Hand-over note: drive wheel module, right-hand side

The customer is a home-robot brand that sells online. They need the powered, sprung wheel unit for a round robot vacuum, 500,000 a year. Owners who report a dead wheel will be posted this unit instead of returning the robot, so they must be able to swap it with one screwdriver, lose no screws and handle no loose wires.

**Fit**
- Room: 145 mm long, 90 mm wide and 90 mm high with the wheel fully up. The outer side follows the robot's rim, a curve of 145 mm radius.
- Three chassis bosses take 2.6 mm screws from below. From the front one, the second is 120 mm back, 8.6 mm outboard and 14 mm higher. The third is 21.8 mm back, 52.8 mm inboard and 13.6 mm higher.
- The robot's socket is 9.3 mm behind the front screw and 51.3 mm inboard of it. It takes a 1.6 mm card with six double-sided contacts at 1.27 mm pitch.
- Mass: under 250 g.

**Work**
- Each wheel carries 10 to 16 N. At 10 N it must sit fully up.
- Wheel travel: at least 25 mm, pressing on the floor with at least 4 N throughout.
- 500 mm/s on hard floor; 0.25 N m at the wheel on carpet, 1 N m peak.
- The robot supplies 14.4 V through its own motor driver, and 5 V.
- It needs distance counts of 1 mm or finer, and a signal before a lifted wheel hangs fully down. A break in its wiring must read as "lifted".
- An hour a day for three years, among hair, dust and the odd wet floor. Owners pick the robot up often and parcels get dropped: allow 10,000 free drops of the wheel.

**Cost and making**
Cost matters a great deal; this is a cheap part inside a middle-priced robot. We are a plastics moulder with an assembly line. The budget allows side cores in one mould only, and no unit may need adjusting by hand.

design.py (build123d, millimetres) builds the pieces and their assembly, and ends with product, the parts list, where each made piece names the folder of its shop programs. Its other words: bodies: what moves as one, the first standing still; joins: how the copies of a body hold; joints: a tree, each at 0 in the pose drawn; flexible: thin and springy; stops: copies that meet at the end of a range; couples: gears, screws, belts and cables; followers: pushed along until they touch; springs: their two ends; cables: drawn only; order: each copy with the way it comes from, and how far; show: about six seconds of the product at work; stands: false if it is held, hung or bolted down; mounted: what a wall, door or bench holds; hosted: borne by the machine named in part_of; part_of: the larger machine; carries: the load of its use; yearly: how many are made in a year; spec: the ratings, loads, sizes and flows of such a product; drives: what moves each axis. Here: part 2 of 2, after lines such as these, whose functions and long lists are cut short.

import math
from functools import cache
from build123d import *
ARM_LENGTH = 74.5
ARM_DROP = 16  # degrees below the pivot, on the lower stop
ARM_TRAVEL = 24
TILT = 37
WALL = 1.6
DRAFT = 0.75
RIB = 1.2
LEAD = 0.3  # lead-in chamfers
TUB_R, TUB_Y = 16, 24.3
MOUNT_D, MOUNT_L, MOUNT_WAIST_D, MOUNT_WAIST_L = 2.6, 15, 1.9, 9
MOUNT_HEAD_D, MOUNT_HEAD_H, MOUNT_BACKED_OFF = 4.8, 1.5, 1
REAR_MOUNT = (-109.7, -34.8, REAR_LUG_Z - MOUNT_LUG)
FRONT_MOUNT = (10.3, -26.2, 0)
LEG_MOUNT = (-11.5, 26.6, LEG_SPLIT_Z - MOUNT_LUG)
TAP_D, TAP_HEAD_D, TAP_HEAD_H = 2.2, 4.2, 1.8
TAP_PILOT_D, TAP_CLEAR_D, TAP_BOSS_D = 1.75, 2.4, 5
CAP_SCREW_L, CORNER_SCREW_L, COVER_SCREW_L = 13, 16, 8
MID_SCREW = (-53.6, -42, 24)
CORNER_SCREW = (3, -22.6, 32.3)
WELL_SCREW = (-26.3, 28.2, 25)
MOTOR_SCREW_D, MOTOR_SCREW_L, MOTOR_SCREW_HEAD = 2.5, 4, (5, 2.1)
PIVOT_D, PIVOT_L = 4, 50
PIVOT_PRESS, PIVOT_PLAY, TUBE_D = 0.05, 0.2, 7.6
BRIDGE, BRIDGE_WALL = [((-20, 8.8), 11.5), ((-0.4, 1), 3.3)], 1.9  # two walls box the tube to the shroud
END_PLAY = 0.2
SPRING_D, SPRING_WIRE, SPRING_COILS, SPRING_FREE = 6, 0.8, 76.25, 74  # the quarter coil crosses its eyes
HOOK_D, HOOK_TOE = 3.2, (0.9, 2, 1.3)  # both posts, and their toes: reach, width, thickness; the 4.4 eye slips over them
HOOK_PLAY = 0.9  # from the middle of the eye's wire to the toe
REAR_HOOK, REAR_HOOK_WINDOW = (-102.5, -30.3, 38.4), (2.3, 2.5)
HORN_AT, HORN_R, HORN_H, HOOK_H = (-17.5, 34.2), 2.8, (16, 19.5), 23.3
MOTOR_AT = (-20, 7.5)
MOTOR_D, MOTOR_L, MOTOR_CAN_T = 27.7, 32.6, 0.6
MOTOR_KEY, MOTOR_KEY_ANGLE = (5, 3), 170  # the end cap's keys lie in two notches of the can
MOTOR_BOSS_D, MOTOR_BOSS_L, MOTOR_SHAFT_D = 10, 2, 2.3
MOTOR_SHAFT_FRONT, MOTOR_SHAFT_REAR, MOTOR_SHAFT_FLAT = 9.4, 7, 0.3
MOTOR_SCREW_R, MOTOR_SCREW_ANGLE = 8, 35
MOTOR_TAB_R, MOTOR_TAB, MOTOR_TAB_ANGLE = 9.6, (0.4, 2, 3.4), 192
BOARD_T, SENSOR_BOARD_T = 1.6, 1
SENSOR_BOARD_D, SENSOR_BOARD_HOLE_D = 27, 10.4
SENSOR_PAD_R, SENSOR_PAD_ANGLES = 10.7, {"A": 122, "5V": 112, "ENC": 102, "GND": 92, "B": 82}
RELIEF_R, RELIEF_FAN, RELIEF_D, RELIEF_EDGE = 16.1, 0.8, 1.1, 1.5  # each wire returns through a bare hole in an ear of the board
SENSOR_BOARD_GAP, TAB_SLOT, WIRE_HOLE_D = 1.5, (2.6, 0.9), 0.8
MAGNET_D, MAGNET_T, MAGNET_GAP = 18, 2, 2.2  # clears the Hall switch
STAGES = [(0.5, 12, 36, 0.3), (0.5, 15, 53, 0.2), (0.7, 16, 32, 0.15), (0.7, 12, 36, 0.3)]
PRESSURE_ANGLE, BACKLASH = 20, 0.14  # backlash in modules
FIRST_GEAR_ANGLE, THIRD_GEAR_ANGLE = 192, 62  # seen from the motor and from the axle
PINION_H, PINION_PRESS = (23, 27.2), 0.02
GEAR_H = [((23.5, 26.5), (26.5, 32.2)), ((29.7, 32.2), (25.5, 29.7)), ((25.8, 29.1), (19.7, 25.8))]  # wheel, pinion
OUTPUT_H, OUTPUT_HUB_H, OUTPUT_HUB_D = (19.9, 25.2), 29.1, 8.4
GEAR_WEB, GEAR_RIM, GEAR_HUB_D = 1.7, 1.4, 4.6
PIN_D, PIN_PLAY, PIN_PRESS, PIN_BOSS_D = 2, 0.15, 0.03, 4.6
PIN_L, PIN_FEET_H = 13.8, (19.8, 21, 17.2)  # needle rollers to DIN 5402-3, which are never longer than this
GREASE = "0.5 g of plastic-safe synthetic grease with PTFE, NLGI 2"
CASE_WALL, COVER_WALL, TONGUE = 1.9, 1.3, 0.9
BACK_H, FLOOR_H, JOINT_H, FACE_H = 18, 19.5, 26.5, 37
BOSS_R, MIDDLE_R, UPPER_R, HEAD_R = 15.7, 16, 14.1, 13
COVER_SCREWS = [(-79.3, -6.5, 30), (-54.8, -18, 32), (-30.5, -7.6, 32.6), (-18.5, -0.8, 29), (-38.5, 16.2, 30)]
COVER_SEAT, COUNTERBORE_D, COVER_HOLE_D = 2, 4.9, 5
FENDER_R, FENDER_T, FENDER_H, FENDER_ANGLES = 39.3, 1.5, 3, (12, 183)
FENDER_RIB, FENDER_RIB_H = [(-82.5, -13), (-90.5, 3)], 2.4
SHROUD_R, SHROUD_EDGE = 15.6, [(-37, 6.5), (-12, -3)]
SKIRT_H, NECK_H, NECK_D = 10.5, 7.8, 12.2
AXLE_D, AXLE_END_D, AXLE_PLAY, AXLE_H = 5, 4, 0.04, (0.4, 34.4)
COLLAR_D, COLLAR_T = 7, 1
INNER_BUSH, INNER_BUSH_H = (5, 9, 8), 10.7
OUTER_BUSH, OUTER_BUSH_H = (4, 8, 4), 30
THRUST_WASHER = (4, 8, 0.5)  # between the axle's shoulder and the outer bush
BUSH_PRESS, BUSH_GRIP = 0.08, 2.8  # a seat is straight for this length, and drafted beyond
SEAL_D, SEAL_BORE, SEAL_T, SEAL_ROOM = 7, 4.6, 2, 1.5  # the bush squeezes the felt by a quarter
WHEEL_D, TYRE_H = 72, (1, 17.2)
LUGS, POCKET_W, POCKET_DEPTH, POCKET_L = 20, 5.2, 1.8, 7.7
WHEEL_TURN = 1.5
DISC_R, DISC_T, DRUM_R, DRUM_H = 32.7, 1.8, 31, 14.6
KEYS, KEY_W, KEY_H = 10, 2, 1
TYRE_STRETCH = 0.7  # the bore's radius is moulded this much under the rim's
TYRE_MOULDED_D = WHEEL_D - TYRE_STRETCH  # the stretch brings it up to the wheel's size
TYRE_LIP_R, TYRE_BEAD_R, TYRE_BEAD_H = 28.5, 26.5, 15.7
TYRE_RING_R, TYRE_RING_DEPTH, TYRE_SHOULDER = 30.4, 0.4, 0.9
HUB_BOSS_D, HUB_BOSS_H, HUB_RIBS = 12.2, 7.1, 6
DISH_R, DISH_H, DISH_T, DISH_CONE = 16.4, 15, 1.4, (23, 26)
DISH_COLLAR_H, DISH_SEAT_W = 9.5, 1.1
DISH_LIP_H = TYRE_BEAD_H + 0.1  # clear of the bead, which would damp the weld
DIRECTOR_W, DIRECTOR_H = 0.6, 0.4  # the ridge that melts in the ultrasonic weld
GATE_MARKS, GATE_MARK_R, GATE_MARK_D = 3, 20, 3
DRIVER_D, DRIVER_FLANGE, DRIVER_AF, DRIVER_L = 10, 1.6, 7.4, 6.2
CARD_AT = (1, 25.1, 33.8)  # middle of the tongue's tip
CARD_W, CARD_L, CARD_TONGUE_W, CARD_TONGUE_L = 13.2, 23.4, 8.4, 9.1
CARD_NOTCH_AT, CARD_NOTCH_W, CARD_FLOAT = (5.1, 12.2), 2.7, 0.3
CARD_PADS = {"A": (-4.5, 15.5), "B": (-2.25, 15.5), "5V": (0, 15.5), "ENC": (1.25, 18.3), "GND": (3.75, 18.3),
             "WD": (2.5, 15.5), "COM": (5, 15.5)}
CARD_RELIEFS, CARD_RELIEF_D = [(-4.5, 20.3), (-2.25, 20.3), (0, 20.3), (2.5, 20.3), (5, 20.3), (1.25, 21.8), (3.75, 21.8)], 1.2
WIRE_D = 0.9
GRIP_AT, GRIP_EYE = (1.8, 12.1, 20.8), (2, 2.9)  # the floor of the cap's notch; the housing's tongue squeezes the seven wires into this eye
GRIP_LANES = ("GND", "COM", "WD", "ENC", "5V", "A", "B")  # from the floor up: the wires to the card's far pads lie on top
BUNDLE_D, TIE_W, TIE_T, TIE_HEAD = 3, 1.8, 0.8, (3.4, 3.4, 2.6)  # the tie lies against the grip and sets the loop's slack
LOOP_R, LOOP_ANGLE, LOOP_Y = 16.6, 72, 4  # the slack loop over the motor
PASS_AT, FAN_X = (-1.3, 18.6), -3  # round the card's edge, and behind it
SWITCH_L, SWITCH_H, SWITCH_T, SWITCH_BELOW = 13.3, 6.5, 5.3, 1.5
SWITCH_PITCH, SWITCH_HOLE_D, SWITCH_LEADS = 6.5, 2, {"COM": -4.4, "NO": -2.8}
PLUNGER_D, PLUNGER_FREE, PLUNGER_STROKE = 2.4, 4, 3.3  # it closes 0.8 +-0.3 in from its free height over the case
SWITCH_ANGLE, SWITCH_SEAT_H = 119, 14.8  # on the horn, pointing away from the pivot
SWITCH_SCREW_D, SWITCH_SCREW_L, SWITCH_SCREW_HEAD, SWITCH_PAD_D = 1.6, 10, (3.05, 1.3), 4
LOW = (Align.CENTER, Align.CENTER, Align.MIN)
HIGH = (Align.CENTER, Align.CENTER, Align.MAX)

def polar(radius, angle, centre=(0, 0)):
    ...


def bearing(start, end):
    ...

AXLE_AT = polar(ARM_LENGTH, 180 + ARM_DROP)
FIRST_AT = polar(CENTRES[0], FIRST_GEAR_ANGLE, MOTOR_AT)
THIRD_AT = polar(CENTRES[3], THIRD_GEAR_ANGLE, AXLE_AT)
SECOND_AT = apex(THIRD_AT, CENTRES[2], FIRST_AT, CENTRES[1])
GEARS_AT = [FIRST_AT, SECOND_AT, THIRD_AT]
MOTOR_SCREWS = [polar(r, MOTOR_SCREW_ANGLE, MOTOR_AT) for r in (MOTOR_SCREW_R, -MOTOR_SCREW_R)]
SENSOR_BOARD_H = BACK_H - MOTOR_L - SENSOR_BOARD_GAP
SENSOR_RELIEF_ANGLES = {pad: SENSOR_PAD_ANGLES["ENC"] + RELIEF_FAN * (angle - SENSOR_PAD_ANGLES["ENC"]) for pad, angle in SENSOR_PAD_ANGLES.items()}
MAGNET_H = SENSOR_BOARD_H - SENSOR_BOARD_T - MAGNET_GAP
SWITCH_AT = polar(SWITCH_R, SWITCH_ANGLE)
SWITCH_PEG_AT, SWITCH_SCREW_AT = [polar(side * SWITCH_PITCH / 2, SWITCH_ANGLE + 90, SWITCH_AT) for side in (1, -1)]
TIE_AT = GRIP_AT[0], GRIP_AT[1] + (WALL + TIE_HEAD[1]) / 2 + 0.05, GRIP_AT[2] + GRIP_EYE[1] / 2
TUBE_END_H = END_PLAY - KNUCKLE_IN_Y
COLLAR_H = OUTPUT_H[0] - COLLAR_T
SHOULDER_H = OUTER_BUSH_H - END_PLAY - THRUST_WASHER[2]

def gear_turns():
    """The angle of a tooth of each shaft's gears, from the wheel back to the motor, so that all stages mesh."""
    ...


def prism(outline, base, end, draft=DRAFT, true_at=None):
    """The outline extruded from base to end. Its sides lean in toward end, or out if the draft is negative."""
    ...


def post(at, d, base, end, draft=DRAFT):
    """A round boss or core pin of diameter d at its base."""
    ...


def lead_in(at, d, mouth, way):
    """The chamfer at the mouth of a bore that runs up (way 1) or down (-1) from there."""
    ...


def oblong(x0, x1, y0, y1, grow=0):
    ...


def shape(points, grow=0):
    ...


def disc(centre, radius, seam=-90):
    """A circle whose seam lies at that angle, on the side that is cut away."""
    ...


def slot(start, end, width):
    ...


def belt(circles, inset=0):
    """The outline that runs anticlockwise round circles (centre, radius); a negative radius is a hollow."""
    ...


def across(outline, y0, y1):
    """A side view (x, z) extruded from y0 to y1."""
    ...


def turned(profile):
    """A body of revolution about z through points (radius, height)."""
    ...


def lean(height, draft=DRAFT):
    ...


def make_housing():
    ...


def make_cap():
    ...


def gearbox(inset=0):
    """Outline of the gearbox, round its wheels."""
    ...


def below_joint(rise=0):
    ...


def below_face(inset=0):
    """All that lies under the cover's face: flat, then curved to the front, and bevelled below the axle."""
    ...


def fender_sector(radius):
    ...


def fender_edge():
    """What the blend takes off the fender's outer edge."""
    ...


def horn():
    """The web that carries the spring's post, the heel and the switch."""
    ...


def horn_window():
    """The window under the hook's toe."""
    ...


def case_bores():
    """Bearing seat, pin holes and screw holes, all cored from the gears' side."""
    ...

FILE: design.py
def make_gear_case():
    with BuildPart() as walls:
        add(prism(gearbox(), FLOOR_H, JOINT_H + 2))
        add(below_joint(), mode=Mode.INTERSECT)
        add(prism(gearbox(CASE_WALL - TONGUE), FLOOR_H, JOINT_H + 2, true_at=JOINT_H) & below_joint(1))
        add(prism(gearbox(CASE_WALL), FLOOR_H, JOINT_H + 2, -DRAFT, true_at=JOINT_H), mode=Mode.SUBTRACT)
    with BuildSketch() as plate:
        add(gearbox())
        add(fender_sector(FENDER_R))
        with Locations(MOTOR_AT):
            Circle(SHROUD_R)
        add(belt(BRIDGE))
        Circle(TUBE_D / 2)
        with Locations(*[screw[:2] for screw in COVER_SCREWS]):
            Circle(TAP_BOSS_D / 2)
    with BuildSketch() as band:
        add(fender_sector(FENDER_R))
        add(disc(AXLE_AT, FENDER_R - FENDER_T), mode=Mode.SUBTRACT)
    (x0, h0), (x1, h1) = SHROUD_EDGE
    with BuildPart() as shroud:
        add(prism(belt(BRIDGE, 0.1), BACK_H, h1))
        add(prism(belt(BRIDGE, BRIDGE_WALL), BACK_H, h1, -DRAFT), mode=Mode.SUBTRACT)
        add(post(MOTOR_AT, 2 * SHROUD_R, BACK_H, h1))
        add(across(shape([(x0, h0), (x1, h1), (x1, -20), (x0, -20)]), -30, 30), mode=Mode.SUBTRACT)
        add(post(MOTOR_AT, MOTOR_D + 0.3, BACK_H, h1, -0.5), mode=Mode.SUBTRACT)
    with BuildPart() as case:
        add(plate.sketch.moved(Location((0, 0, BACK_H))))
        extrude(amount=FLOOR_H - BACK_H, dir=(0, 0, 1))
        add(walls.part)
        # fender over the tyre, with its gusset
        add(prism(band.sketch, BACK_H, FENDER_H))
        add(fender_edge(), mode=Mode.SUBTRACT)
        gusset = Plane((*FENDER_RIB[0], FLOOR_H), x_dir=(*polar(1, bearing(*FENDER_RIB)), 0), z_dir=(*polar(1, bearing(*FENDER_RIB) - 90), 0))
        with BuildSketch(gusset):
            Polygon((1.5, -0.5), (math.dist(*FENDER_RIB), -0.5), (math.dist(*FENDER_RIB), 0.6), (1.5, FENDER_RIB_H), align=None)
        extrude(amount=RIB / 2, both=True)
        # motor shroud and pivot tube
        add(shroud.part)
        add(post((0, 0), TUBE_D, BACK_H, TUBE_END_H))
        # horn with the spring's post, and the switch's pads and peg
        add(prism(horn(), HORN_H[1], HORN_H[0], 0.5).cut(post(MOTOR_AT, MOTOR_D + 0.3, BACK_H, h1, -0.5)))
        add([post(at, SWITCH_PAD_D, HORN_H[0], SWITCH_SEAT_H) for at in (SWITCH_PEG_AT, SWITCH_SCREW_AT)])
        add([post(SWITCH_PEG_AT, SWITCH_HOLE_D - 0.05, SWITCH_SEAT_H, SWITCH_SEAT_H - 2.5, 0),
             post(SWITCH_PEG_AT, SWITCH_HOLE_D - 0.05, SWITCH_SEAT_H - 2.5, SWITCH_SEAT_H - 3.5, 15)])
        reach, width, thick = HOOK_TOE
        toe = HOOK_H + HOOK_PLAY
        add(post(HORN_AT, HOOK_D, HOOK_H - 0.7, toe + thick, 0.5))
        # a collar and a rib back the post up to just under the spring's eye
        add(post(HORN_AT, 2 * HORN_R - 0.2, FLOOR_H, HOOK_H - 0.7))
        add(prism(slot(HORN_AT, polar(HEAD_R - 0.2, bearing(MOTOR_AT, HORN_AT), MOTOR_AT), WALL), FLOOR_H, HOOK_H - 0.9))
        add(horn_window(), mode=Mode.SUBTRACT)
        add(prism(slot(HORN_AT, (HORN_AT[0] + HOOK_D / 2 + reach - width / 2, HORN_AT[1]), width), toe, toe + thick))
        # neck and labyrinth skirt inside the hub
        add(post(AXLE_AT, NECK_D, BACK_H, NECK_H).fuse(post(AXLE_AT, 2 * BOSS_R, BACK_H, SKIRT_H).cut(post(AXLE_AT, 2 * (BOSS_R - 1.4), BACK_H, SKIRT_H, -DRAFT))))
        for angle in (0, 120, 240):
            add(prism(slot(polar(NECK_D / 2 - 0.6, angle + THIRD_GEAR_ANGLE, AXLE_AT), polar(BOSS_R - 1, angle + THIRD_GEAR_ANGLE, AXLE_AT), RIB), BACK_H, SKIRT_H + 1, 0.5))
        # bosses for pins and screws
        for at, (wheel, pinion) in zip(GEARS_AT[:2], GEAR_H):
            add(post(at, PIN_BOSS_D, FLOOR_H, min(wheel[0], pinion[0]) - END_PLAY))
        add(post(THIRD_AT, PIN_BOSS_D, BACK_H, PIN_FEET_H[2] - 1.2))
        for *at, seat_h in COVER_SCREWS:
            add(post(at, TAP_BOSS_D, FLOOR_H, seat_h - COVER_SEAT, 0.5))
        # holes
        add(case_bores(), mode=Mode.SUBTRACT)
        add(post(SWITCH_SCREW_AT, 0.8 * SWITCH_SCREW_D, SWITCH_SEAT_H, FLOOR_H, 0.5), mode=Mode.SUBTRACT)
        add(lead_in(SWITCH_SCREW_AT, 0.8 * SWITCH_SCREW_D, SWITCH_SEAT_H, 1), mode=Mode.SUBTRACT)
        add(post(MOTOR_AT, MOTOR_BOSS_D + 0.1, BACK_H, FLOOR_H, 0), mode=Mode.SUBTRACT)
        add(lead_in(MOTOR_AT, MOTOR_BOSS_D + 0.1, BACK_H, 1), mode=Mode.SUBTRACT)
        add([post(at, MOTOR_SCREW_D + 0.3, BACK_H, FLOOR_H, 0) for at in MOTOR_SCREWS], mode=Mode.SUBTRACT)
        add(post((0, 0), PIVOT_D + PIVOT_PLAY, TUBE_END_H, FLOOR_H, 0), mode=Mode.SUBTRACT)
        add([lead_in((0, 0), PIVOT_D + PIVOT_PLAY, TUBE_END_H, 1), lead_in((0, 0), PIVOT_D + PIVOT_PLAY, FLOOR_H, -1)], mode=Mode.SUBTRACT)
    return case.part


@cache
def cover_skin():
    with BuildPart() as skin:
        add(prism(gearbox(), FLOOR_H, FACE_H))
        add(below_face(), mode=Mode.INTERSECT)
        for *at, seat_h in COVER_SCREWS:
            add(post(at, TAP_BOSS_D + 0.1, FLOOR_H, seat_h, 0.5))
        add([post(at, COUNTERBORE_D, seat_h, FACE_H + 1, -DRAFT) for *at, seat_h in COVER_SCREWS], mode=Mode.SUBTRACT)
    return skin.part


def make_gear_cover():
    bush_d = OUTER_BUSH[1] - BUSH_PRESS
    with BuildPart() as room:
        add(prism(gearbox(CASE_WALL), FLOOR_H, FACE_H, true_at=JOINT_H))
        add(below_face(COVER_WALL), mode=Mode.INTERSECT)
        add(prism(gearbox(CASE_WALL - TONGUE - 0.1), FLOOR_H, JOINT_H + 2, true_at=JOINT_H) & below_joint(1.2))
        add(post(AXLE_AT, OUTER_BUSH[1] + 2.8, OUTER_BUSH_H, FACE_H, -DRAFT), mode=Mode.SUBTRACT)
        for at, (wheel, pinion) in zip(GEARS_AT, GEAR_H):
            add(post(at, PIN_BOSS_D, max(wheel[1], pinion[1]) + END_PLAY, FACE_H, -DRAFT), mode=Mode.SUBTRACT)
        keeper_h = PINION_H[1] + 0.5  # a ring that keeps the pinion on its shaft
        add(post(MOTOR_AT, PIN_BOSS_D + 0.6, keeper_h, FACE_H, -DRAFT).cut(post(MOTOR_AT, MOTOR_SHAFT_D + 0.9, keeper_h, FACE_H)), mode=Mode.SUBTRACT)
        for *at, seat_h in COVER_SCREWS:
            add(post(at, COUNTERBORE_D + 2, seat_h - COVER_SEAT, FACE_H, -DRAFT), mode=Mode.SUBTRACT)
    with BuildPart() as cover:
        add(cover_skin())
        add(room.part, mode=Mode.SUBTRACT)
        add(below_joint(), mode=Mode.SUBTRACT)
        for *at, seat_h in COVER_SCREWS:
            add(post(at, TAP_BOSS_D + 0.1, seat_h - COVER_SEAT, FLOOR_H, -0.5), mode=Mode.SUBTRACT)
            add(post(at, TAP_CLEAR_D, seat_h - COVER_SEAT, seat_h, 0), mode=Mode.SUBTRACT)
        floor_h = OUTER_BUSH_H + OUTER_BUSH[2]
        seat = [(0, OUTER_BUSH_H), (bush_d / 2 + LEAD, OUTER_BUSH_H), (bush_d / 2, floor_h - BUSH_GRIP), (bush_d / 2, floor_h), (0, floor_h)]
        add(turned(seat).moved(Location(AXLE_AT)), mode=Mode.SUBTRACT)
        add(post(AXLE_AT, COVER_HOLE_D, FACE_H, OUTER_BUSH_H, 1), mode=Mode.SUBTRACT)
        for at, foot, (wheel, pinion) in zip(GEARS_AT, PIN_FEET_H, GEAR_H):
            mouth = max(wheel[1], pinion[1]) + END_PLAY
            add(post(at, PIN_D + 0.05, mouth, foot + PIN_L + END_PLAY, 0), mode=Mode.SUBTRACT)
            add(lead_in(at, PIN_D + 0.05, mouth, 1), mode=Mode.SUBTRACT)
    return cover.part


# ---- Gears
def root_radius(module, teeth, shift):
    return module * (teeth / 2 - 1.25 + shift)


def gear_outline(module, teeth, shift):
    """Involute spur teeth with filleted roots; one tooth points along +x."""
    pressure = math.radians(PRESSURE_ANGLE)
    base, root, tip = module * teeth / 2 * math.cos(pressure), root_radius(module, teeth, shift), module * (teeth / 2 + 1 + shift)
    at_base = (math.pi / 2 + 2 * shift * math.tan(pressure) - BACKLASH / 2) / teeth + math.tan(pressure) - pressure

    def half_angle(radius):
        roll = math.acos(min(base / radius, 1))
        return math.degrees(at_base - math.tan(roll) + roll)

    start = root + 0.25 * module
    flank = [(r, half_angle(r)) for r in (start + (tip - start) * k / 4 for k in range(5))]
    pitch = 360 / teeth
    with BuildSketch() as outline:
        with BuildLine():
            for tooth in (k * pitch for k in range(teeth)):
                rising = [polar(r, tooth - a) for r, a in flank]
                falling = [polar(r, tooth + a) for r, a in reversed(flank)]
                Spline(*rising)
                ThreePointArc(rising[-1], polar(tip, tooth), falling[0])
                Spline(*falling)
                ThreePointArc(falling[-1], polar(root, tooth + pitch / 2), polar(start, tooth + pitch - flank[0][1]))
        make_face()
    return outline.sketch


def recess(inner, outer, mouth, floor):
    """The ring that is cored out between a gear's hub and its rim."""
    slope = lean(abs(floor - mouth), 2)
    return turned([(inner, mouth), (outer, mouth), (outer - slope, floor), (inner + slope, floor)])


def compound_gear(index):
    """The wheel of one stage, moulded in one with the pinion of the next."""
    (module, _, teeth, shift), (next_module, next_teeth, _, next_shift) = STAGES[index:index + 2]
    wheel, pinion = GEAR_H[index]
    back, way = (wheel[0], 1) if pinion[0] > wheel[0] else (wheel[1], -1)
    low, high = min(wheel[0], pinion[0]), max(wheel[1], pinion[1])
    with BuildPart() as gear:
        extrude(gear_outline(module, teeth, -shift).moved(Location((0, 0, wheel[0]))), amount=wheel[1] - wheel[0], dir=(0, 0, 1))
        extrude(gear_outline(next_module, next_teeth, next_shift).moved(Location((0, 0, pinion[0]))), amount=pinion[1] - pinion[0], dir=(0, 0, 1))
        add(recess(GEAR_HUB_D / 2, root_radius(module, teeth, -shift) - GEAR_RIM, back, back + way * (wheel[1] - wheel[0] - GEAR_WEB)), mode=Mode.SUBTRACT)
        add(post((0, 0), PIN_D + PIN_PLAY, low, high, 0), mode=Mode.SUBTRACT)
        add([lead_in((0, 0), PIN_D + PIN_PLAY, low, 1), lead_in((0, 0), PIN_D + PIN_PLAY, high, -1)], mode=Mode.SUBTRACT)
    return gear.part


def make_first_gear():
    return compound_gear(0)


def make_second_gear():
    return compound_gear(1)


def make_third_gear():
    return compound_gear(2)


def make_output_gear():
    module, _, teeth, shift = STAGES[3]
    low, high = OUTPUT_H
    with BuildPart() as gear:
        extrude(gear_outline(module, teeth, -shift).moved(Location((0, 0, low))), amount=high - low, dir=(0, 0, 1))
        add(post((0, 0), OUTPUT_HUB_D, high, OUTPUT_HUB_H))
        rim = root_radius(module, teeth, -shift) - GEAR_RIM - 0.4
        add([recess(OUTPUT_HUB_D / 2, rim, low, low + 2), recess(OUTPUT_HUB_D / 2, rim, high, high - 2)], mode=Mode.SUBTRACT)
        add(post((0, 0), AXLE_D, low, OUTPUT_HUB_H, 0), mode=Mode.SUBTRACT)  # moulded over the axle's knurl
    return gear.part


def flatted_bore():
    """Presses on the motor's 2.3 mm shaft and its flat."""
    with BuildSketch() as bore:
        Circle((MOTOR_SHAFT_D - PINION_PRESS) / 2)
        add(oblong(MOTOR_SHAFT_D / 2 - MOTOR_SHAFT_FLAT, 2, -2, 2), mode=Mode.SUBTRACT)
    return bore.sketch


def make_pinion():
    module, teeth, _, shift = STAGES[0]
    with BuildPart() as pinion:
        extrude(gear_outline(module, teeth, shift).moved(Location((0, 0, PINION_H[0]))), amount=PINION_H[1] - PINION_H[0], dir=(0, 0, 1))
        extrude(flatted_bore().moved(Location((0, 0, PINION_H[0]))), amount=PINION_H[1] - PINION_H[0], dir=(0, 0, 1), mode=Mode.SUBTRACT)
        chamfer(pinion.faces().sort_by(Axis.Z)[0].inner_wires()[0].edges(), 0.15)
    return pinion.part


# ---- Axle and wheel
def axle_profile(stock=0):
    """Wheel seat, journal, collar, gear seat and outer journal; the journals are headed with stock for grinding."""
    start, end = AXLE_H
    seat, journal, knurl, stub = AXLE_END_D / 2, (AXLE_D - AXLE_PLAY) / 2 + stock, AXLE_D / 2, (AXLE_END_D - AXLE_PLAY) / 2 + stock
    return [(0, start), (seat - LEAD, start), (seat, start + LEAD), (seat, DRIVER_L), (journal - 0.1, DRIVER_L), (journal, DRIVER_L + LEAD),
            (journal, COLLAR_H), (COLLAR_D / 2, COLLAR_H), (COLLAR_D / 2, OUTPUT_H[0]), (knurl, OUTPUT_H[0]), (knurl, SHOULDER_H - 0.1),
            (knurl - 0.1, SHOULDER_H), (stub, SHOULDER_H), (stub, end - LEAD), (stub - LEAD, end), (0, end)]


def make_axle():
    with BuildPart() as axle:
        with BuildSketch(Plane.XZ):
            Polygon(*axle_profile(), align=None)
        revolve(axis=Axis.Z)
    return axle.part


def hexagon(across_flats):
    with BuildSketch() as outline:
        RegularPolygon(across_flats / 2, 6, major_radius=False)
        fillet(outline.vertices(), 0.6)
    return outline.sketch


def make_hub_driver():
    with BuildPart() as driver:
        Cylinder(DRIVER_D / 2, DRIVER_FLANGE, align=LOW)
        extrude(hexagon(DRIVER_AF), amount=DRIVER_L, dir=(0, 0, 1))
        add(post((0, 0), AXLE_END_D - 0.04, 0, DRIVER_L, 0), mode=Mode.SUBTRACT)  # pressed on the axle's knurl
        add([lead_in((0, 0), AXLE_END_D + 0.2, 0, 1), lead_in((0, 0), AXLE_END_D - 0.3, DRIVER_L, -1)], mode=Mode.SUBTRACT)
    return driver.part


def drum(radius=DRUM_R):
    """The rim that the tyre sits on, with its keys."""
    with BuildSketch() as outline:
        Circle(radius)
        with PolarLocations(radius, KEYS, start_angle=90 / LUGS):
            Rectangle(2 * KEY_H, KEY_W)
    return outline.sketch


def make_hub():
    ring_r, ring_h = DISH_R + DISH_T, DISH_H - DISH_T
    with BuildPart() as hub:
        add(prism(drum(), DISC_T, DRUM_H))
        add(post((0, 0), 2 * (DRUM_R - WALL), DISC_T, DRUM_H, -DRAFT), mode=Mode.SUBTRACT)
        Cylinder(DISC_R, DISC_T, align=LOW)
        chamfer(hub.edges().group_by(Axis.Z)[0], 0.4)
        # centre boss, seat of the dish and ribs
        add(post((0, 0), HUB_BOSS_D, DISC_T, HUB_BOSS_H))
        add(turned([(ring_r - lean(ring_h, 0.5), DISC_T), (ring_r + DISH_SEAT_W + 0.2, DISC_T), (ring_r + DISH_SEAT_W, ring_h), (ring_r, ring_h)]))
        for angle in range(0, 360, 360 // HUB_RIBS):
            add(prism(slot(polar(HUB_BOSS_D / 2 - 0.6, angle), polar(ring_r + 0.5, angle), RIB), DISC_T, HUB_BOSS_H - 1, 0.5))
            add(prism(slot(polar(ring_r + 0.7, angle), polar(DRUM_R - WALL + 0.5, angle), RIB), DISC_T, HUB_BOSS_H + 2, 0.5))
        # the driver is moulded in
        Cylinder(DRIVER_D / 2, DRIVER_FLANGE, align=LOW, mode=Mode.SUBTRACT)
        extrude(hexagon(DRIVER_AF), amount=DRIVER_L, dir=(0, 0, 1), mode=Mode.SUBTRACT)
        add(post((0, 0), AXLE_D + 2 * LEAD, DRIVER_L, HUB_BOSS_H, -DRAFT), mode=Mode.SUBTRACT)
        with PolarLocations(GATE_MARK_R, GATE_MARKS, start_angle=30):
            Cone(GATE_MARK_D / 2, GATE_MARK_D / 2 - 0.4, 0.4, align=LOW, mode=Mode.SUBTRACT)
    return hub.part


def dish_profile():
    """The collar centres it in the hub's ring; the ridge beside the collar is the weld's energy director."""
    # drawn as moulded; welded, the ridge has melted into the seat
    foot, top = DISH_CONE
    face, edge, collar = TYRE_H[1] + 0.1, TYRE_LIP_R - 0.4, DISH_R + DISH_T
    seat, weld_r = DISH_H - DISH_T, collar + DISH_SEAT_W / 2
    director = [(weld_r - DIRECTOR_W / 2, seat), (weld_r, seat - DIRECTOR_H), (weld_r + DIRECTOR_W / 2, seat)]
    return [(DISH_R, DISH_H), (DISH_R + 0.1, DISH_COLLAR_H), (collar - 0.4, DISH_COLLAR_H), (collar - 0.1, DISH_COLLAR_H + 0.5), (collar - 0.03, seat), *director,
            (foot + 0.5, seat), (top + 0.5, DISH_LIP_H), (edge, DISH_LIP_H), (edge, face - LEAD), (edge - LEAD, face), (top, face), (foot, DISH_H)]


def make_hub_dish():
    with BuildPart() as dish:
        with BuildSketch(Plane.XZ):
            Polygon(*dish_profile(), align=None)
        revolve(axis=Axis.Z)
    return dish.part


def make_tyre():
    # drawn as moulded; stretched on the rim, its tread and bead stand about 0.7 further out
    inner, outer = TYRE_H
    middle, crown = (inner + outer) / 2, TYRE_MOULDED_D / 2
    shoulder, lip = crown - lean(middle - inner, 1.5), DISC_R - TYRE_STRETCH
    with BuildPart() as tyre:
        with BuildSketch(Plane.XZ) as section:
            Polygon((lip, inner), (shoulder, inner), (crown, middle), (shoulder, outer), (TYRE_RING_R + TYRE_RING_DEPTH, outer),
                    (TYRE_RING_R, outer - TYRE_RING_DEPTH), (TYRE_LIP_R, outer - TYRE_RING_DEPTH), (TYRE_LIP_R, TYRE_BEAD_H),
                    (TYRE_BEAD_R, TYRE_BEAD_H), (TYRE_BEAD_R, DRUM_H), (DRUM_R - 2, DRUM_H), (DRUM_R - 2, DISC_T), (lip, DISC_T), align=None)
            fillet([v for v in section.vertices() if abs(v.X - shoulder) < 0.01], TYRE_SHOULDER)
        revolve(axis=Axis.Z)
        add(prism(drum(DRUM_R - TYRE_STRETCH), DISC_T, DRUM_H), mode=Mode.SUBTRACT)
        # two staggered rows of pockets, each open to its own side
        pocket = oblong(crown - POCKET_DEPTH, crown + 1, -POCKET_W / 2, POCKET_W / 2)
        rows = prism(pocket, outer - POCKET_L, outer, -1.5), prism(pocket, inner + POCKET_L, inner, -1.5)
        add([rows[k % 2].rotate(Axis.Z, k * 180 / LUGS) for k in range(2 * LUGS)], mode=Mode.SUBTRACT)
    return tyre.part


def make_seal():
    # drawn as sold; fitted, it is squeezed onto the journal and under the bush
    with BuildPart() as seal:
        with BuildSketch():
            Circle(SEAL_D / 2)
            Circle(SEAL_BORE / 2, mode=Mode.SUBTRACT)
        extrude(amount=SEAL_T)
    return seal.part


def pivot_pin_profile():
    r = PIVOT_D / 2
    return [(0, 0), (r - LEAD, 0), (r, LEAD), (r, PIVOT_L - 2 * LEAD), (r - LEAD, PIVOT_L), (0, PIVOT_L)]


def make_pivot_pin():
    """Knurled where it lies in the inboard knuckle."""
    with BuildPart() as pin:
        with BuildSketch(Plane.XZ):
            Polygon(*pivot_pin_profile(), align=None)
        revolve(axis=Axis.Z)
    return pin.part


def make_spring():
    with BuildPart() as spring:
        with BuildSketch():
            Circle(SPRING_D / 2)
            Circle(SPRING_D / 2 - SPRING_WIRE, mode=Mode.SUBTRACT)
        extrude(amount=SPRING_L)
    return spring.part


# ---- Boards
def make_sensor_board():
    angles = [-angle for angle in SENSOR_RELIEF_ANGLES.values()]
    with BuildPart() as board:
        with BuildSketch():
            Circle(SENSOR_BOARD_D / 2)
            with BuildLine():  # the ear
                start, middle, end = (polar(RELIEF_R + RELIEF_EDGE, angle) for angle in (min(angles) - 5.5, sum(angles) / len(angles), max(angles) + 5.5))
                ThreePointArc(start, middle, end)
                Polyline(end, (0, 0), start)
            make_face()
            fillet([v for v in vertices() if math.hypot(v.X, v.Y) > SENSOR_BOARD_D / 2 - 0.1 and v.Y < -1], 1)
            Circle(SENSOR_BOARD_HOLE_D / 2, mode=Mode.SUBTRACT)
            with PolarLocations(MOTOR_TAB_R, 2, start_angle=-MOTOR_TAB_ANGLE):
                SlotOverall(*TAB_SLOT, rotation=90, mode=Mode.SUBTRACT)
            with Locations(*[polar(SENSOR_PAD_R, -angle) for angle in SENSOR_PAD_ANGLES.values()]):
                Circle(WIRE_HOLE_D / 2, mode=Mode.SUBTRACT)
            with Locations(*[polar(RELIEF_R, angle) for angle in angles]):
                Circle(RELIEF_D / 2, mode=Mode.SUBTRACT)
        extrude(amount=SENSOR_BOARD_T)
    return board.part


def card_outline():
    with BuildSketch() as outline:
        add(oblong(-CARD_W / 2, CARD_W / 2, -CARD_L, -CARD_TONGUE_L))
        tongue = CARD_TONGUE_W / 2
        Polygon((-tongue, -CARD_TONGUE_L), (tongue, -CARD_TONGUE_L), (tongue, -2), (tongue - 0.3, 0), (0.3 - tongue, 0), (-tongue, -2), align=None)
        fillet([v for v in outline.vertices() if abs(v.Y + CARD_TONGUE_L) < 0.01 and abs(v.X) < tongue + 0.01], 0.8)
        x, y = CARD_NOTCH_AT
        for side in (-1, 1):
            add(slot((side * x, -y), (side * CARD_W, -y), CARD_NOTCH_W), mode=Mode.SUBTRACT)
    return outline.sketch


def make_plug_card():
    with BuildPart() as card:
        extrude(card_outline(), amount=BOARD_T, dir=(0, 0, 1))
        with Locations(*[(x, -down) for x, down in CARD_PADS.values()]):
            Cylinder(WIRE_HOLE_D / 2, BOARD_T, align=LOW, mode=Mode.SUBTRACT)
        with Locations(*[(x, -down) for x, down in CARD_RELIEFS]):
            Cylinder(CARD_RELIEF_D / 2, BOARD_T, align=LOW, mode=Mode.SUBTRACT)
    return card.part


# ---- Bought parts
def make_motor():
    """Brushed motor of size 365; its face lies on z = 0 and the can at -z."""
    with BuildPart() as motor:
        Cylinder(MOTOR_D / 2, MOTOR_L, align=HIGH)
        fillet(motor.faces().sort_by(Axis.Z)[-1].edges(), 0.9)
        with BuildSketch(Plane.XY.offset(-MOTOR_L)):
            with PolarLocations(MOTOR_D / 2, 2, start_angle=MOTOR_KEY_ANGLE):
                Rectangle(4 * MOTOR_CAN_T, MOTOR_KEY[0])
            Circle(MOTOR_D / 2 - MOTOR_CAN_T, mode=Mode.SUBTRACT)
        extrude(amount=MOTOR_KEY[1], mode=Mode.SUBTRACT)
        Cylinder(MOTOR_BOSS_D / 2, MOTOR_BOSS_L, align=LOW)
        with Locations((0, 0, -MOTOR_L)):
            Cylinder(MOTOR_BOSS_D / 2, MOTOR_BOSS_L, align=HIGH)
            with PolarLocations(MOTOR_TAB_R, 2, start_angle=MOTOR_TAB_ANGLE):
                Box(*MOTOR_TAB, align=HIGH)
                Box(2, 4, SENSOR_BOARD_GAP, align=HIGH)  # the shoulder that the board sits on
        Cylinder(MOTOR_SHAFT_D / 2 + 0.02, 3 * MOTOR_L, mode=Mode.SUBTRACT)
        with PolarLocations(MOTOR_SCREW_R, 2, start_angle=MOTOR_SCREW_ANGLE):
            Cylinder(MOTOR_SCREW_D / 2, 3.5, align=HIGH, mode=Mode.SUBTRACT)
    return motor.part


def make_motor_shaft():
    """Its two flats end in shoulders, which set the pinion's height and the magnet's gap."""
    with BuildPart() as shaft:
        with Locations((0, 0, MOTOR_SHAFT_FRONT)):
            Cylinder(MOTOR_SHAFT_D / 2, MOTOR_SHAFT_FRONT + MOTOR_L + MOTOR_SHAFT_REAR, align=HIGH)
        chamfer(shaft.edges().filter_by(GeomType.CIRCLE), 0.2)
        for shoulder, align in ((PINION_H[0], LOW), (MAGNET_H, HIGH)):
            with Locations((MOTOR_SHAFT_D - MOTOR_SHAFT_FLAT, 0, shoulder - BACK_H)):
                Box(MOTOR_SHAFT_D, MOTOR_SHAFT_D, MOTOR_SHAFT_FRONT, align=align, mode=Mode.SUBTRACT)
    return shaft.part


def make_magnet():
    with BuildPart() as magnet:
        Cylinder(MAGNET_D / 2, MAGNET_T, align=HIGH)
        extrude(flatted_bore(), amount=MAGNET_T, dir=(0, 0, -1), mode=Mode.SUBTRACT)
    return magnet.part


def make_bush(bore, outside, length):
    with BuildPart() as bush:
        Cylinder(outside / 2, length, align=LOW)
        Cylinder(bore / 2, length, align=LOW, mode=Mode.SUBTRACT)
        chamfer(bush.edges().filter_by(GeomType.CIRCLE), LEAD)
    return bush.part


def make_thrust_washer():
    bore, outside, thickness = THRUST_WASHER
    with BuildPart() as washer:
        Cylinder(outside / 2, thickness, align=LOW)
        Cylinder(bore / 2, thickness, align=LOW, mode=Mode.SUBTRACT)
    return washer.part


def make_pin(d, length):
    with BuildPart() as pin:
        Cylinder(d / 2, length, align=LOW)
        chamfer(pin.edges().filter_by(GeomType.CIRCLE), d / 10)
    return pin.part


def pan_head_screw(head_d, head_h, shank):
    """A cross-recessed pan head on a shank given as points (radius, height) from the head to the tip."""
    with BuildPart() as screw:
        Cylinder(head_d / 2, head_h, align=LOW)
        fillet(screw.edges().sort_by(Axis.Z)[-1], head_h * 0.55)
        add(turned([(0, 0), *shank, (0, shank[-1][1])]))
        for plane in (Plane.XZ, Plane.YZ):
            with BuildSketch(plane):
                Polygon((-0.3 * head_d, head_h), (-0.08 * head_d, 0.3 * head_h), (0.08 * head_d, 0.3 * head_h), (0.3 * head_d, head_h), align=None)
            extrude(amount=0.06 * head_d, both=True, mode=Mode.SUBTRACT)
    return screw.part


def make_tapping_screw(length, d=TAP_D, head=(TAP_HEAD_D, TAP_HEAD_H)):
    return pan_head_screw(*head, [(d / 2, 0), (d / 2, 0.8 * d - length), (0.2, -length)])


def make_motor_screw():
    return pan_head_screw(*MOTOR_SCREW_HEAD, [(MOTOR_SCREW_D / 2, 0), (MOTOR_SCREW_D / 2, LEAD - MOTOR_SCREW_L), (MOTOR_SCREW_D / 2 - LEAD, -MOTOR_SCREW_L)])


def make_mounting_screw():
    return pan_head_screw(MOUNT_HEAD_D, MOUNT_HEAD_H, [(MOUNT_WAIST_D / 2, 0), (MOUNT_WAIST_D / 2, 0.2 - MOUNT_WAIST_L), (MOUNT_D / 2, -MOUNT_WAIST_L),
                                                       (MOUNT_D / 2, 1.6 - MOUNT_L), (0.5, -MOUNT_L)])


def make_switch():
    """A broad side lies on z = 0, with the origin between the holes; the plunger is at +y, the leads at -y."""
    top = SWITCH_H - SWITCH_BELOW
    guide = Plane((0, top, SWITCH_T / 2), z_dir=(0, 1, 0))
    with BuildPart() as case:
        with Locations((0, top - SWITCH_H / 2, 0)):
            Box(SWITCH_L, SWITCH_H, SWITCH_T, align=LOW)
        chamfer(case.edges().filter_by(Axis.Z), 0.4)
        with GridLocations(SWITCH_PITCH, 0, 2, 1):
            Cylinder(SWITCH_HOLE_D / 2, SWITCH_T, align=LOW, mode=Mode.SUBTRACT)
        with Locations(guide):
            Cone(PLUNGER_D / 2 + 1, PLUNGER_D / 2 + 0.5, 0.5, align=LOW)  # the plunger's seal
            Cylinder(PLUNGER_D / 2 + 0.02, 2 * (PLUNGER_STROKE + 1.5), mode=Mode.SUBTRACT)
    return case.part


def make_switch_plunger():
    with BuildPart() as plunger:
        with Locations(Plane((0, SWITCH_H - SWITCH_BELOW + PLUNGER_FREE - PLUNGER_D / 2, SWITCH_T / 2), z_dir=(0, 1, 0))):
            Sphere(PLUNGER_D / 2)
            Cylinder(PLUNGER_D / 2, PLUNGER_FREE - PLUNGER_D / 2 + 1.5, align=HIGH)
    return plunger.part


def make_cable_tie():
    """Closed round the bundle, which runs along y, with its tail cut off."""
    r = BUNDLE_D / 2
    with BuildPart() as tie:
        with Locations((0, 0, -r - TIE_T / 2)):
            Box(*TIE_HEAD, align=HIGH)
        fillet(tie.edges().filter_by(Axis.Z), TIE_HEAD[0] / 6)
        with Locations((0, 0, -r - (TIE_T + TIE_HEAD[2]) / 2)):
            Box(TIE_HEAD[0], TIE_W + 0.2, TIE_T + 0.2, mode=Mode.SUBTRACT)  # the slot for the tail
        with BuildSketch(Plane.XZ):
            Circle(r + TIE_T)
            Circle(r, mode=Mode.SUBTRACT)
        extrude(amount=TIE_W / 2, both=True)
    return tie.part


# ---- Places
PIVOT_HEIGHT = WHEEL_D / 2 - polar(ARM_LENGTH, 180 + ARM_DROP - TILT)[1]
HOUSING = Location((0, 0, PIVOT_HEIGHT), (0, TILT, 0))
ARM = HOUSING * Plane.XZ.location
SWITCH = ARM * Plane((*SWITCH_AT, SWITCH_SEAT_H), x_dir=(*polar(1, SWITCH_ANGLE + 90), 0), z_dir=(0, 0, -1)).location
# The card's wired face looks to the rear. From there its fingers read A, B, 5V, ENC, WD, GND, as the host's socket has them: A is inboard.
CARD = HOUSING * Plane((CARD_AT[0] + BOARD_T / 2, *CARD_AT[1:]), x_dir=(0, -1, 0), z_dir=(-1, 0, 0)).location
SPRING_POSTS = Vector(REAR_HOOK), Vector(HORN_AT[0], -HOOK_H, HORN_AT[1])
SPRING_LOOP = (SPRING_POSTS[1] - SPRING_POSTS[0]).normalized() * (HOOK_D / 2 + SPRING_WIRE)
SPRING_FROM, SPRING_TO = SPRING_POSTS[0] - SPRING_LOOP, SPRING_POSTS[1] + SPRING_LOOP
SPRING_L = round((SPRING_TO - SPRING_FROM).length, 1)
TURNS = gear_turns()


def on_arm(at, height=0, turn=0):
    return ARM * Location((at[0], at[1], height), (0, 0, turn))


def point(frame, *at):
    return list((frame * Location(at)).position)


def way(frame, *along):
    return list((frame * Location(along)).position - frame.position)

if __name__ == "__main__":
    wheel = on_arm(AXLE_AT, 0, WHEEL_TURN)
    cover_screw, cap_screw, motor_screw = make_tapping_screw(COVER_SCREW_L), make_tapping_screw(CAP_SCREW_L), make_motor_screw()
    mounting_screw, gear_pin = make_mounting_screw(), make_pin(PIN_D, PIN_L)
    assembly = Compound(children=[
        HOUSING * make_housing(),  # Housing-1
        HOUSING * make_cap(),  # Cap-1
        *[HOUSING * Location(at) * cap_screw for at in (MID_SCREW, WELL_SCREW)],  # Cap screw
        HOUSING * Location(CORNER_SCREW) * make_tapping_screw(CORNER_SCREW_L),  # Corner screw-1
        *[HOUSING * Location(at, (180, 0, 0)) * Pos(Z=MOUNT_BACKED_OFF) * mounting_screw for at in (REAR_MOUNT, FRONT_MOUNT, LEG_MOUNT)],  # Mounting screw
        on_arm((0, 0), -TUB_Y) * make_pivot_pin(),  # Pivot pin-1
        CARD * make_plug_card(),  # Plug card-1
        HOUSING * Location(TIE_AT) * make_cable_tie(),  # Cable tie-1
        HOUSING * Plane(SPRING_FROM, z_dir=SPRING_TO - SPRING_FROM).location * make_spring(),  # Spring-1
        ARM * make_gear_case(),  # Gear case-1
        ARM * make_gear_cover(),  # Gear cover-1
        *[on_arm(screw, screw[2]) * cover_screw for screw in COVER_SCREWS],  # Cover screw
        SWITCH * make_switch(),  # Switch-1
        SWITCH * make_switch_plunger(),  # Switch plunger-1
        SWITCH * Pos(-SWITCH_PITCH / 2, 0, SWITCH_T) * make_tapping_screw(SWITCH_SCREW_L, SWITCH_SCREW_D, SWITCH_SCREW_HEAD),  # Switch screw-1
        on_arm(MOTOR_AT, BACK_H) * make_motor(),  # Motor-1
        *[on_arm(at, FLOOR_H) * motor_screw for at in MOTOR_SCREWS],  # Motor screw
        on_arm(MOTOR_AT, SENSOR_BOARD_H) * Rotation(180, 0, 0) * make_sensor_board(),  # Sensor board-1
        on_arm(MOTOR_AT, BACK_H, TURNS[0]) * make_motor_shaft(),  # Motor shaft-1
        on_arm(MOTOR_AT, MAGNET_H, TURNS[0]) * make_magnet(),  # Encoder magnet-1
        on_arm(MOTOR_AT, 0, TURNS[0]) * make_pinion(),  # Pinion-1
        *[on_arm(at, foot) * gear_pin for at, foot in zip(GEARS_AT, PIN_FEET_H)],  # Gear pin
        on_arm(FIRST_AT, 0, TURNS[1]) * make_first_gear(),  # First gear-1
        on_arm(SECOND_AT, 0, TURNS[2]) * make_second_gear(),  # Second gear-1
        on_arm(THIRD_AT, 0, TURNS[3]) * make_third_gear(),  # Third gear-1
        on_arm(AXLE_AT, INNER_BUSH_H) * make_bush(*INNER_BUSH),  # Inner bush-1
        on_arm(AXLE_AT, OUTER_BUSH_H) * make_bush(*OUTER_BUSH),  # Outer bush-1
        on_arm(AXLE_AT, INNER_BUSH_H - SEAL_ROOM) * make_seal(),  # Felt seal-1
        wheel * make_output_gear(),  # Output gear-1
        wheel * make_axle(),  # Axle-1
        wheel * Pos(Z=SHOULDER_H) * make_thrust_washer(),  # Thrust washer-1
        wheel * make_hub_driver(),  # Hub driver-1
        wheel * make_hub(),  # Hub-1
        wheel * make_hub_dish(),  # Hub dish-1
        wheel * make_tyre(),  # Tyre-1
    ])

GREY, BLACK, WHITE = "#8a8a90 plastic", "#3c3f42 plastic", "#f0eee4 plastic"
MOTOR = "brushed DC motor 365, 14.4 V (18 V at most), 9800 rpm, 1.9 A stalled, shaft with a flat at each end"
MICROSWITCH = "sealed long-stroke microswitch 13.3 x 6.5 x 5.3, pin plunger, 3.3 mm stroke, 1.5 N, normally open, 0.1 A 30 V, IP67, with two potted leads"
AXIS = way(HOUSING, 0, 1, 0)
UP, DOWN, FORWARD, REARWARD = way(HOUSING, 0, 0, 1), way(HOUSING, 0, 0, -1), way(HOUSING, 1, 0, 0), way(HOUSING, -1, 0, 0)
INBOARD, OUTBOARD = AXIS, way(HOUSING, 0, -1, 0)
RATIOS = [wheel_teeth / pinion_teeth for _, pinion_teeth, wheel_teeth, _ in STAGES]
COVER_SCREW_COPIES = [f"Cover screw-{k + 1}" for k in range(len(COVER_SCREWS))]
GEAR_PIN_COPIES = [f"Gear pin-{k + 1}" for k in range(len(GEARS_AT))]
WHEEL_COPIES = ["Output gear-1", "Axle-1", "Thrust washer-1", "Hub driver-1", "Hub-1", "Hub dish-1", "Tyre-1"]


def hinge(name, moves, at):
    return {"name": name, "type": "hinge", "on": "arm", "moves": moves, "at": point(ARM, *at, JOINT_H), "axis": AXIS}


def card_end(pad):
    x, down = CARD_PADS[pad]
    return ["housing", point(CARD, x, -down, BOARD_T), FORWARD]


def to_card(pad):
    """Through the grip and the tie, round the card's edge, and behind the card to its pad. The lanes zigzag up the grip's eye."""
    (x, y, floor), (width, height), lane = GRIP_AT, GRIP_EYE, GRIP_LANES.index(pad)
    aside, z = (lane % 2 - 0.5) * (width - WIRE_D - 0.1), floor + WIRE_D / 2 + lane * (height - WIRE_D) / (len(CARD_PADS) - 1)
    pad_y, pad_z = CARD_AT[1] - CARD_PADS[pad][0], CARD_AT[2] - CARD_PADS[pad][1]
    through = [["housing", point(HOUSING, x + aside, along, z), INBOARD] for along in (y - WALL, TIE_AT[1] + TIE_W / 2)]
    through.append(["housing", point(HOUSING, PASS_AT[0] + aside, PASS_AT[1], z), way(HOUSING, -0.5, 1, 0)])
    through.append(["housing", point(HOUSING, FAN_X + aside / 2, max(pad_y - 1.5, PASS_AT[1] + 2), pad_z + 2), way(HOUSING, 0, 0.7, -1)])
    return [*through, card_end(pad)]


def motor_wire(pad, lane, colour):
    """From its pad back through the board's relief hole, and in a slack loop over the motor to the grip."""
    face = SENSOR_BOARD_H - SENSOR_BOARD_T
    joint, hole = polar(SENSOR_PAD_R, SENSOR_PAD_ANGLES[pad], MOTOR_AT), polar(RELIEF_R, SENSOR_RELIEF_ANGLES[pad], MOTOR_AT)
    span, heading = math.dist(joint, hole), bearing(joint, hole)
    through = [["arm", point(ARM, *joint, face), INBOARD],
               ["arm", point(ARM, *polar(span / 2, heading, joint), face - span / 2), way(ARM, *polar(1, heading), 0)],
               *[["arm", point(ARM, *hole, height), OUTBOARD] for height in (face, -GRIP_AT[1])],
               ["arm", point(ARM, *polar(LOOP_R, LOOP_ANGLE, MOTOR_AT), -LOOP_Y - lane * WIRE_D), way(ARM, *polar(1, LOOP_ANGLE - 80), 0)]]
    return {"d": WIRE_D, "finish": f"{colour} plastic", "through": [*through, *to_card(pad)]}


def switch_wire(pad, lead):
    """From the switch's potting along the shroud, and in a slack bow to the grip."""
    x, bend = SWITCH_LEADS[lead], 3 * WIRE_D
    through = [["arm", point(SWITCH, x, -SWITCH_BELOW, SWITCH_T / 2), way(SWITCH, 0, -1, 0)],
               *[["arm", point(SWITCH, x, -SWITCH_BELOW - bend, SWITCH_T / 2 + along), INBOARD] for along in (bend, 2 * bend)]]
    return {"d": WIRE_D, "finish": "brown plastic", "through": [*through, *to_card(pad)]}


product = {
    "name": "Robot vacuum drive wheel module, right",
    "yearly": 500000,
    "pieces": {
        "Housing": {"folder": "housing", "material": "ABS", "finish": GREY},
        "Cap": {"folder": "cap", "material": "ABS", "finish": GREY},
        "Gear case": {"folder": "gear_case", "material": "ABS", "finish": BLACK},
        "Gear cover": {"folder": "gear_cover", "material": "ABS", "finish": BLACK},
        "Hub": {"folder": "hub", "material": "ABS", "finish": BLACK},
        "Hub dish": {"folder": "hub_dish", "material": "ABS", "finish": BLACK},
        "Hub driver": {"folder": "hub_driver", "material": "sintered stainless steel", "finish": "stainless steel"},
        "Tyre": {"folder": "tyre", "material": "TPE", "finish": "#909094 rubber"},
        "Axle": {"folder": "axle", "material": "case-hardening steel 16MnCr5", "finish": "steel"},
        "Pivot pin": {"folder": "pivot_pin", "material": "stainless steel 304", "finish": "stainless steel"},
        "Pinion": {"folder": "pinion", "material": "acetal (POM)", "finish": WHITE},
        "First gear": {"folder": "first_gear", "material": "PA6", "finish": WHITE},
        "Second gear": {"folder": "second_gear", "material": "acetal (POM)", "finish": WHITE},
        "Third gear": {"folder": "third_gear", "material": "PA6-GF30", "finish": WHITE},
        "Output gear": {"folder": "output_gear", "material": "PA6-GF30", "finish": WHITE},
        "Felt seal": {"bought": "felt sealing washer 4.6 x 7 x 2", "material": "felt", "finish": "white felt", "grams": 0.02},
        "Spring": {"folder": "spring", "material": "spring steel", "finish": "steel"},
        "Sensor board": {"folder": "sensor_board", "material": "FR4", "finish": "green plastic"},
        "Plug card": {"folder": "plug_card", "material": "FR4", "finish": "green plastic"},
        "Motor": {"bought": MOTOR, "material": "steel", "finish": "zinc steel", "grams": 58,
                  "threads": [{"male": False, "d": MOTOR_SCREW_D, "pitch": 0.45, "from": [*polar(r, MOTOR_SCREW_ANGLE), 0], "to": [*polar(r, MOTOR_SCREW_ANGLE), -3.5]}
                              for r in (MOTOR_SCREW_R, -MOTOR_SCREW_R)]},
        "Motor shaft": {"bought": MOTOR, "material": "steel", "finish": "steel", "grams": 1.6},
        "Encoder magnet": {"bought": "encoder magnet disc 18 x 2 for a 2.3 shaft with flat, bonded ferrite, 8 poles", "material": "bonded ferrite", "finish": "black plastic", "grams": 1.9},
        "Switch": {"bought": MICROSWITCH, "material": "pbt", "finish": "black plastic", "grams": 0.7},
        "Switch plunger": {"bought": MICROSWITCH, "material": "acetal (POM)", "finish": WHITE, "grams": 0.03},
        "Cable tie": {"bought": "cable tie 1.8 x 71, nylon, 36 N", "material": "pa66", "finish": "natural white nylon", "grams": 0.1, "flexible": True},
        "Thrust washer": {"bought": "shim ring 4 x 8 x 0.5, steel, DIN 988", "material": "steel strip, cold rolled", "finish": "steel", "grams": 0.148},
        "Inner bush": {"bought": "sintered bronze bush 5 x 9 x 8", "material": "sintered bronze SINT-A50, oil-soaked", "finish": "bronze", "grams": 2.3},
        "Outer bush": {"bought": "sintered bronze bush 4 x 8 x 4", "material": "sintered bronze SINT-A50, oil-soaked", "finish": "bronze", "grams": 1},
        "Gear pin": {"bought": "needle roller 2 x 13.8 h13, hardened steel, DIN 5402-3", "material": "hardened steel, 60 HRC", "finish": "ground steel", "grams": 0.34},
        "Cover screw": {"bought": "TAPPING 2.2x8"},
        "Cap screw": {"bought": "TAPPING 2.2x13"},
        "Corner screw": {"bought": "TAPPING 2.2x16"},
        "Switch screw": {"bought": "TAPPING 1.6x10"},
        "Motor screw": {"bought": "pan head screw M2.5 x 4 to ISO 7045, with locking patch", "material": "steel", "finish": "zinc steel", "grams": 0.4,
                        "threads": [{"male": True, "d": MOTOR_SCREW_D, "pitch": 0.45, "from": [0, 0, 0], "to": [0, 0, -MOTOR_SCREW_L]}]},
        # its thread belongs in the robot's chassis; in the loose module the lug's land only keeps it from falling out
        "Mounting screw": {"bought": "captive pan-head screw for plastics 2.6 x 15, waisted shank", "material": "steel", "finish": "zinc steel", "grams": 0.6, "hosted": True,
                           "threads": [{"male": True, "d": MOUNT_D, "pitch": -1, "from": [0, 0, -MOUNT_WAIST_L], "to": [0, 0, -MOUNT_L]}]},
    },
    "bodies": {
        "housing": ["Housing-1", "Cap-1"],
        "arm": ["Gear case-1", "Gear cover-1", *COVER_SCREW_COPIES, "Motor-1", "Motor screw-1", "Motor screw-2", "Sensor board-1",
                *GEAR_PIN_COPIES, "Inner bush-1", "Outer bush-1", "Felt seal-1", "Switch-1", "Switch screw-1"],
        "rotor": ["Motor shaft-1", "Encoder magnet-1", "Pinion-1"],
        "first gear": ["First gear-1"],
        "second gear": ["Second gear-1"],
        "third gear": ["Third gear-1"],
        "wheel": WHEEL_COPIES,
        "switch plunger": ["Switch plunger-1"],
    },
    # Pivot pin and axle are knurled; shoulders and blind holes shut in the pressed gear pins, bushes and pinion.
    "joins": [
        ["Pivot pin-1", "Cap-1", "press"],
        ["Sensor board-1", "Motor-1", "solder"], ["Encoder magnet-1", "Motor shaft-1", "press"], ["Pinion-1", "Motor shaft-1", "press"],
        *[[pin, "Gear case-1", "press"] for pin in GEAR_PIN_COPIES],
        ["Inner bush-1", "Gear case-1", "press"], ["Outer bush-1", "Gear cover-1", "press"],
        ["Output gear-1", "Axle-1", "overmould"], ["Hub driver-1", "Axle-1", "press"], ["Hub-1", "Hub driver-1", "overmould"],
        ["Hub dish-1", "Hub-1", "weld"],  # ultrasonic
    ],
    "joints": [
        {"name": "suspension", "type": "hinge", "on": "housing", "moves": "arm", "at": point(HOUSING, 0, 0, 0), "axis": AXIS, "range": [0, ARM_TRAVEL]},
        hinge("wheel", "wheel", AXLE_AT),
        hinge("third gear", "third gear", THIRD_AT),
        hinge("second gear", "second gear", SECOND_AT),
        hinge("first gear", "first gear", FIRST_AT),
        hinge("motor", "rotor", MOTOR_AT),
        {"name": "drop switch", "type": "slide", "on": "arm", "moves": "switch plunger", "at": point(SWITCH, 0, SWITCH_H - SWITCH_BELOW, SWITCH_T / 2),
         "axis": way(SWITCH, 0, -1, 0), "range": [0, PLUNGER_STROKE]},
    ],
    "stops": [{"joint": "suspension", "at": 0, "between": ["Gear case-1", "Housing-1"]},
              {"joint": "suspension", "at": ARM_TRAVEL, "between": ["Gear case-1", "Housing-1"]}],
    "couples": [
        {"follows": "third gear", "drive": "wheel", "ratio": -RATIOS[3], "between": ["Third gear-1", "Output gear-1"]},
        {"follows": "second gear", "drive": "third gear", "ratio": -RATIOS[2], "between": ["Second gear-1", "Third gear-1"]},
        {"follows": "first gear", "drive": "second gear", "ratio": -RATIOS[1], "between": ["First gear-1", "Second gear-1"]},
        {"follows": "motor", "drive": "first gear", "ratio": -RATIOS[0], "between": ["Pinion-1", "First gear-1"]},
    ],
    "followers": [{"joint": "drop switch", "between": ["Switch plunger-1", "Housing-1"], "toward": -1}],
    "springs": [{"copy": "Spring-1", "from": ["housing", point(HOUSING, *SPRING_FROM)], "to": ["arm", point(HOUSING, *SPRING_TO)]}],
    # The motor gives 5.5 mN m running and 24 mN m stalled, through 63.6 : 1 at 72%.
    # The wheel makes 500 mm/s (133 rpm) at up to 0.15 N m, and 450 mm/s at the rated torque
    "drives": [{"joint": "wheel", "by": ["Motor-1", "Motor shaft-1"], "rated": 0.25, "peak": 1.0, "speed": 800, "brake": False}],
    # Supply, all from the host through the plug card; the module has no driver, brake or stop button of its own.
    #   Motor rail: the host's H-bridge on its 14.4 V battery, 0.5 A running and 1.9 A stalled; fingers A and B, red and black wires, to the motor's tabs.
    #   The battery's protection and the cut-off on a stall are the host's.
    #   5 V rail: the host's regulator, 10 mA; fingers 5V and GND, white and grey wires, to the Hall sensor on the sensor board.
    #   Encoder: open drain to finger ENC by the green wire, 508.8 edges a wheel turn; the pull-up is the host's.
    #   Wheel-drop switch: COM to ground and NO to finger WD by its two brown leads; the cam holds it closed until the wheel drops, and the host then stops its bridge.
    # At the card each wire also passes a relief hole before it reaches its pad
    "cables": [
        *[motor_wire(*wire) for wire in (("A", 0, "red"), ("5V", 1, "white"), ("ENC", 2, "green"), ("GND", 3, "grey"), ("B", 4, "black"))],
        switch_wire("COM", "COM"),
        switch_wire("WD", "NO"),
    ],
    "order": [
        {"put": ["Cap-1"]},
        {"group": "arm", "steps": [
            {"put": ["Gear case-1"]},
            {"put": ["Felt seal-1"], "from": OUTBOARD, "travel": 30},
            {"put": ["Inner bush-1", *GEAR_PIN_COPIES], "from": OUTBOARD, "travel": 30},
            # sensor board, switch and card come soldered as one harness, which travels with the arm; the card rests in a pocket of the arm's nest
            {"group": "motor", "steps": [
                {"put": ["Motor-1", "Motor shaft-1"]},
                {"put": ["Pinion-1"], "from": OUTBOARD, "travel": 15},
                {"put": ["Sensor board-1"], "from": INBOARD, "travel": 15},
                {"put": ["Encoder magnet-1"], "from": INBOARD, "travel": 15}]},
            {"put": ["@motor"], "from": INBOARD, "travel": 45},
            {"put": ["Motor screw-1", "Motor screw-2"], "from": OUTBOARD, "travel": 25},
            {"put": ["Switch-1", "Switch plunger-1"], "path": [way(HOUSING, 0, 5, 0), way(HOUSING, 0, 0, 25)]},
            {"put": ["Switch screw-1"], "from": INBOARD, "travel": 45},
            # the gear is moulded on the axle, not slid on
            {"group": "axle", "steps": [{"put": ["Axle-1"]}, {"put": ["Output gear-1"], "from": OUTBOARD, "travel": 20}]},
            {"put": ["@axle"], "from": OUTBOARD, "travel": 40},
            {"put": ["Thrust washer-1"], "from": OUTBOARD, "travel": 20},
            # pins, bores and all teeth are greased as the gears go in
            {"put": ["Third gear-1", "First gear-1"], "from": OUTBOARD, "travel": 25},
            {"put": ["Second gear-1"], "from": OUTBOARD, "travel": 25, "grease": GREASE},
            {"group": "cover", "steps": [{"put": ["Gear cover-1"]}, {"put": ["Outer bush-1"], "from": INBOARD, "travel": 20}]},
            {"put": ["@cover"], "from": OUTBOARD, "travel": 25},
            {"put": COVER_SCREW_COPIES, "from": OUTBOARD, "travel": 25},
            # the hub is moulded round its driver, not slid on
            {"group": "wheel", "steps": [
                {"put": ["Hub driver-1"]},
                {"put": ["Hub-1"], "from": OUTBOARD, "travel": 15},
                {"put": ["Tyre-1"], "from": OUTBOARD, "travel": 25},
                {"put": ["Hub dish-1"], "from": OUTBOARD, "travel": 20}]},
            {"put": ["@wheel"], "from": INBOARD, "travel": 45}]},  # a punch backs the axle through the cover's hole
        # the cap's nest holds the wheel 1 mm off its lower stop until the housing is on
        # a second gripper carries the card beside the arm, drops it into its channels, wired face to the rear, and lays the wires in the grip; none leads to the housing
        {"put": ["@arm"], "from": UP, "travel": 90},
        {"put": ["Plug card-1"], "from": UP, "travel": 16},
        {"put": ["Cable tie-1"], "from": UP, "travel": 16},  # it comes closed on the harness
        {"put": ["Pivot pin-1"], "from": INBOARD, "travel": 65},
        # The spring's front eye goes on the open horn. A gripper holds its rear eye from behind the wheel while the housing is lowered and screwed on,
        # then draws it back under the open rear of the housing and slips it up the post there; it is drawn at its fitted length
        {"put": ["Spring-1"], "from": OUTBOARD, "travel": 20},
        {"put": ["Housing-1"], "from": UP, "travel": 60},
        {"put": ["Cap screw-1", "Cap screw-2", "Corner screw-1"], "from": UP, "travel": 45},
        # each is turned through its land until its waist runs free
        {"put": ["Mounting screw-1", "Mounting screw-2", "Mounting screw-3"], "from": DOWN, "travel": 45},
    ],
    "show": [
        {"move": {"wheel": 360}, "seconds": 1.2},
        {"move": {"suspension": ARM_TRAVEL, "wheel": 540}, "seconds": 0.8},
        {"move": {"wheel": 900}, "seconds": 1, "steady": True},
        {"move": {"suspension": 8, "wheel": 1080}, "seconds": 0.6},
        {"move": {"suspension": ARM_TRAVEL, "wheel": 1260}, "seconds": 0.6},
        {"move": {"wheel": 1080}, "seconds": 1},
        {"move": {"suspension": 0}, "seconds": 0.8},
    ],
    "stands": False,
    "mounted": ["Housing-1", "Cap-1"],
    "part_of": "robot vacuum cleaner",
    "carries": [{"on": ["Tyre-1"], "newtons": 16, "way": UP}],
    "spec": {"grams": 225, "volts": 14.4, "loads": [{"joint": "wheel", "newton_metres": 0.25}]},
}
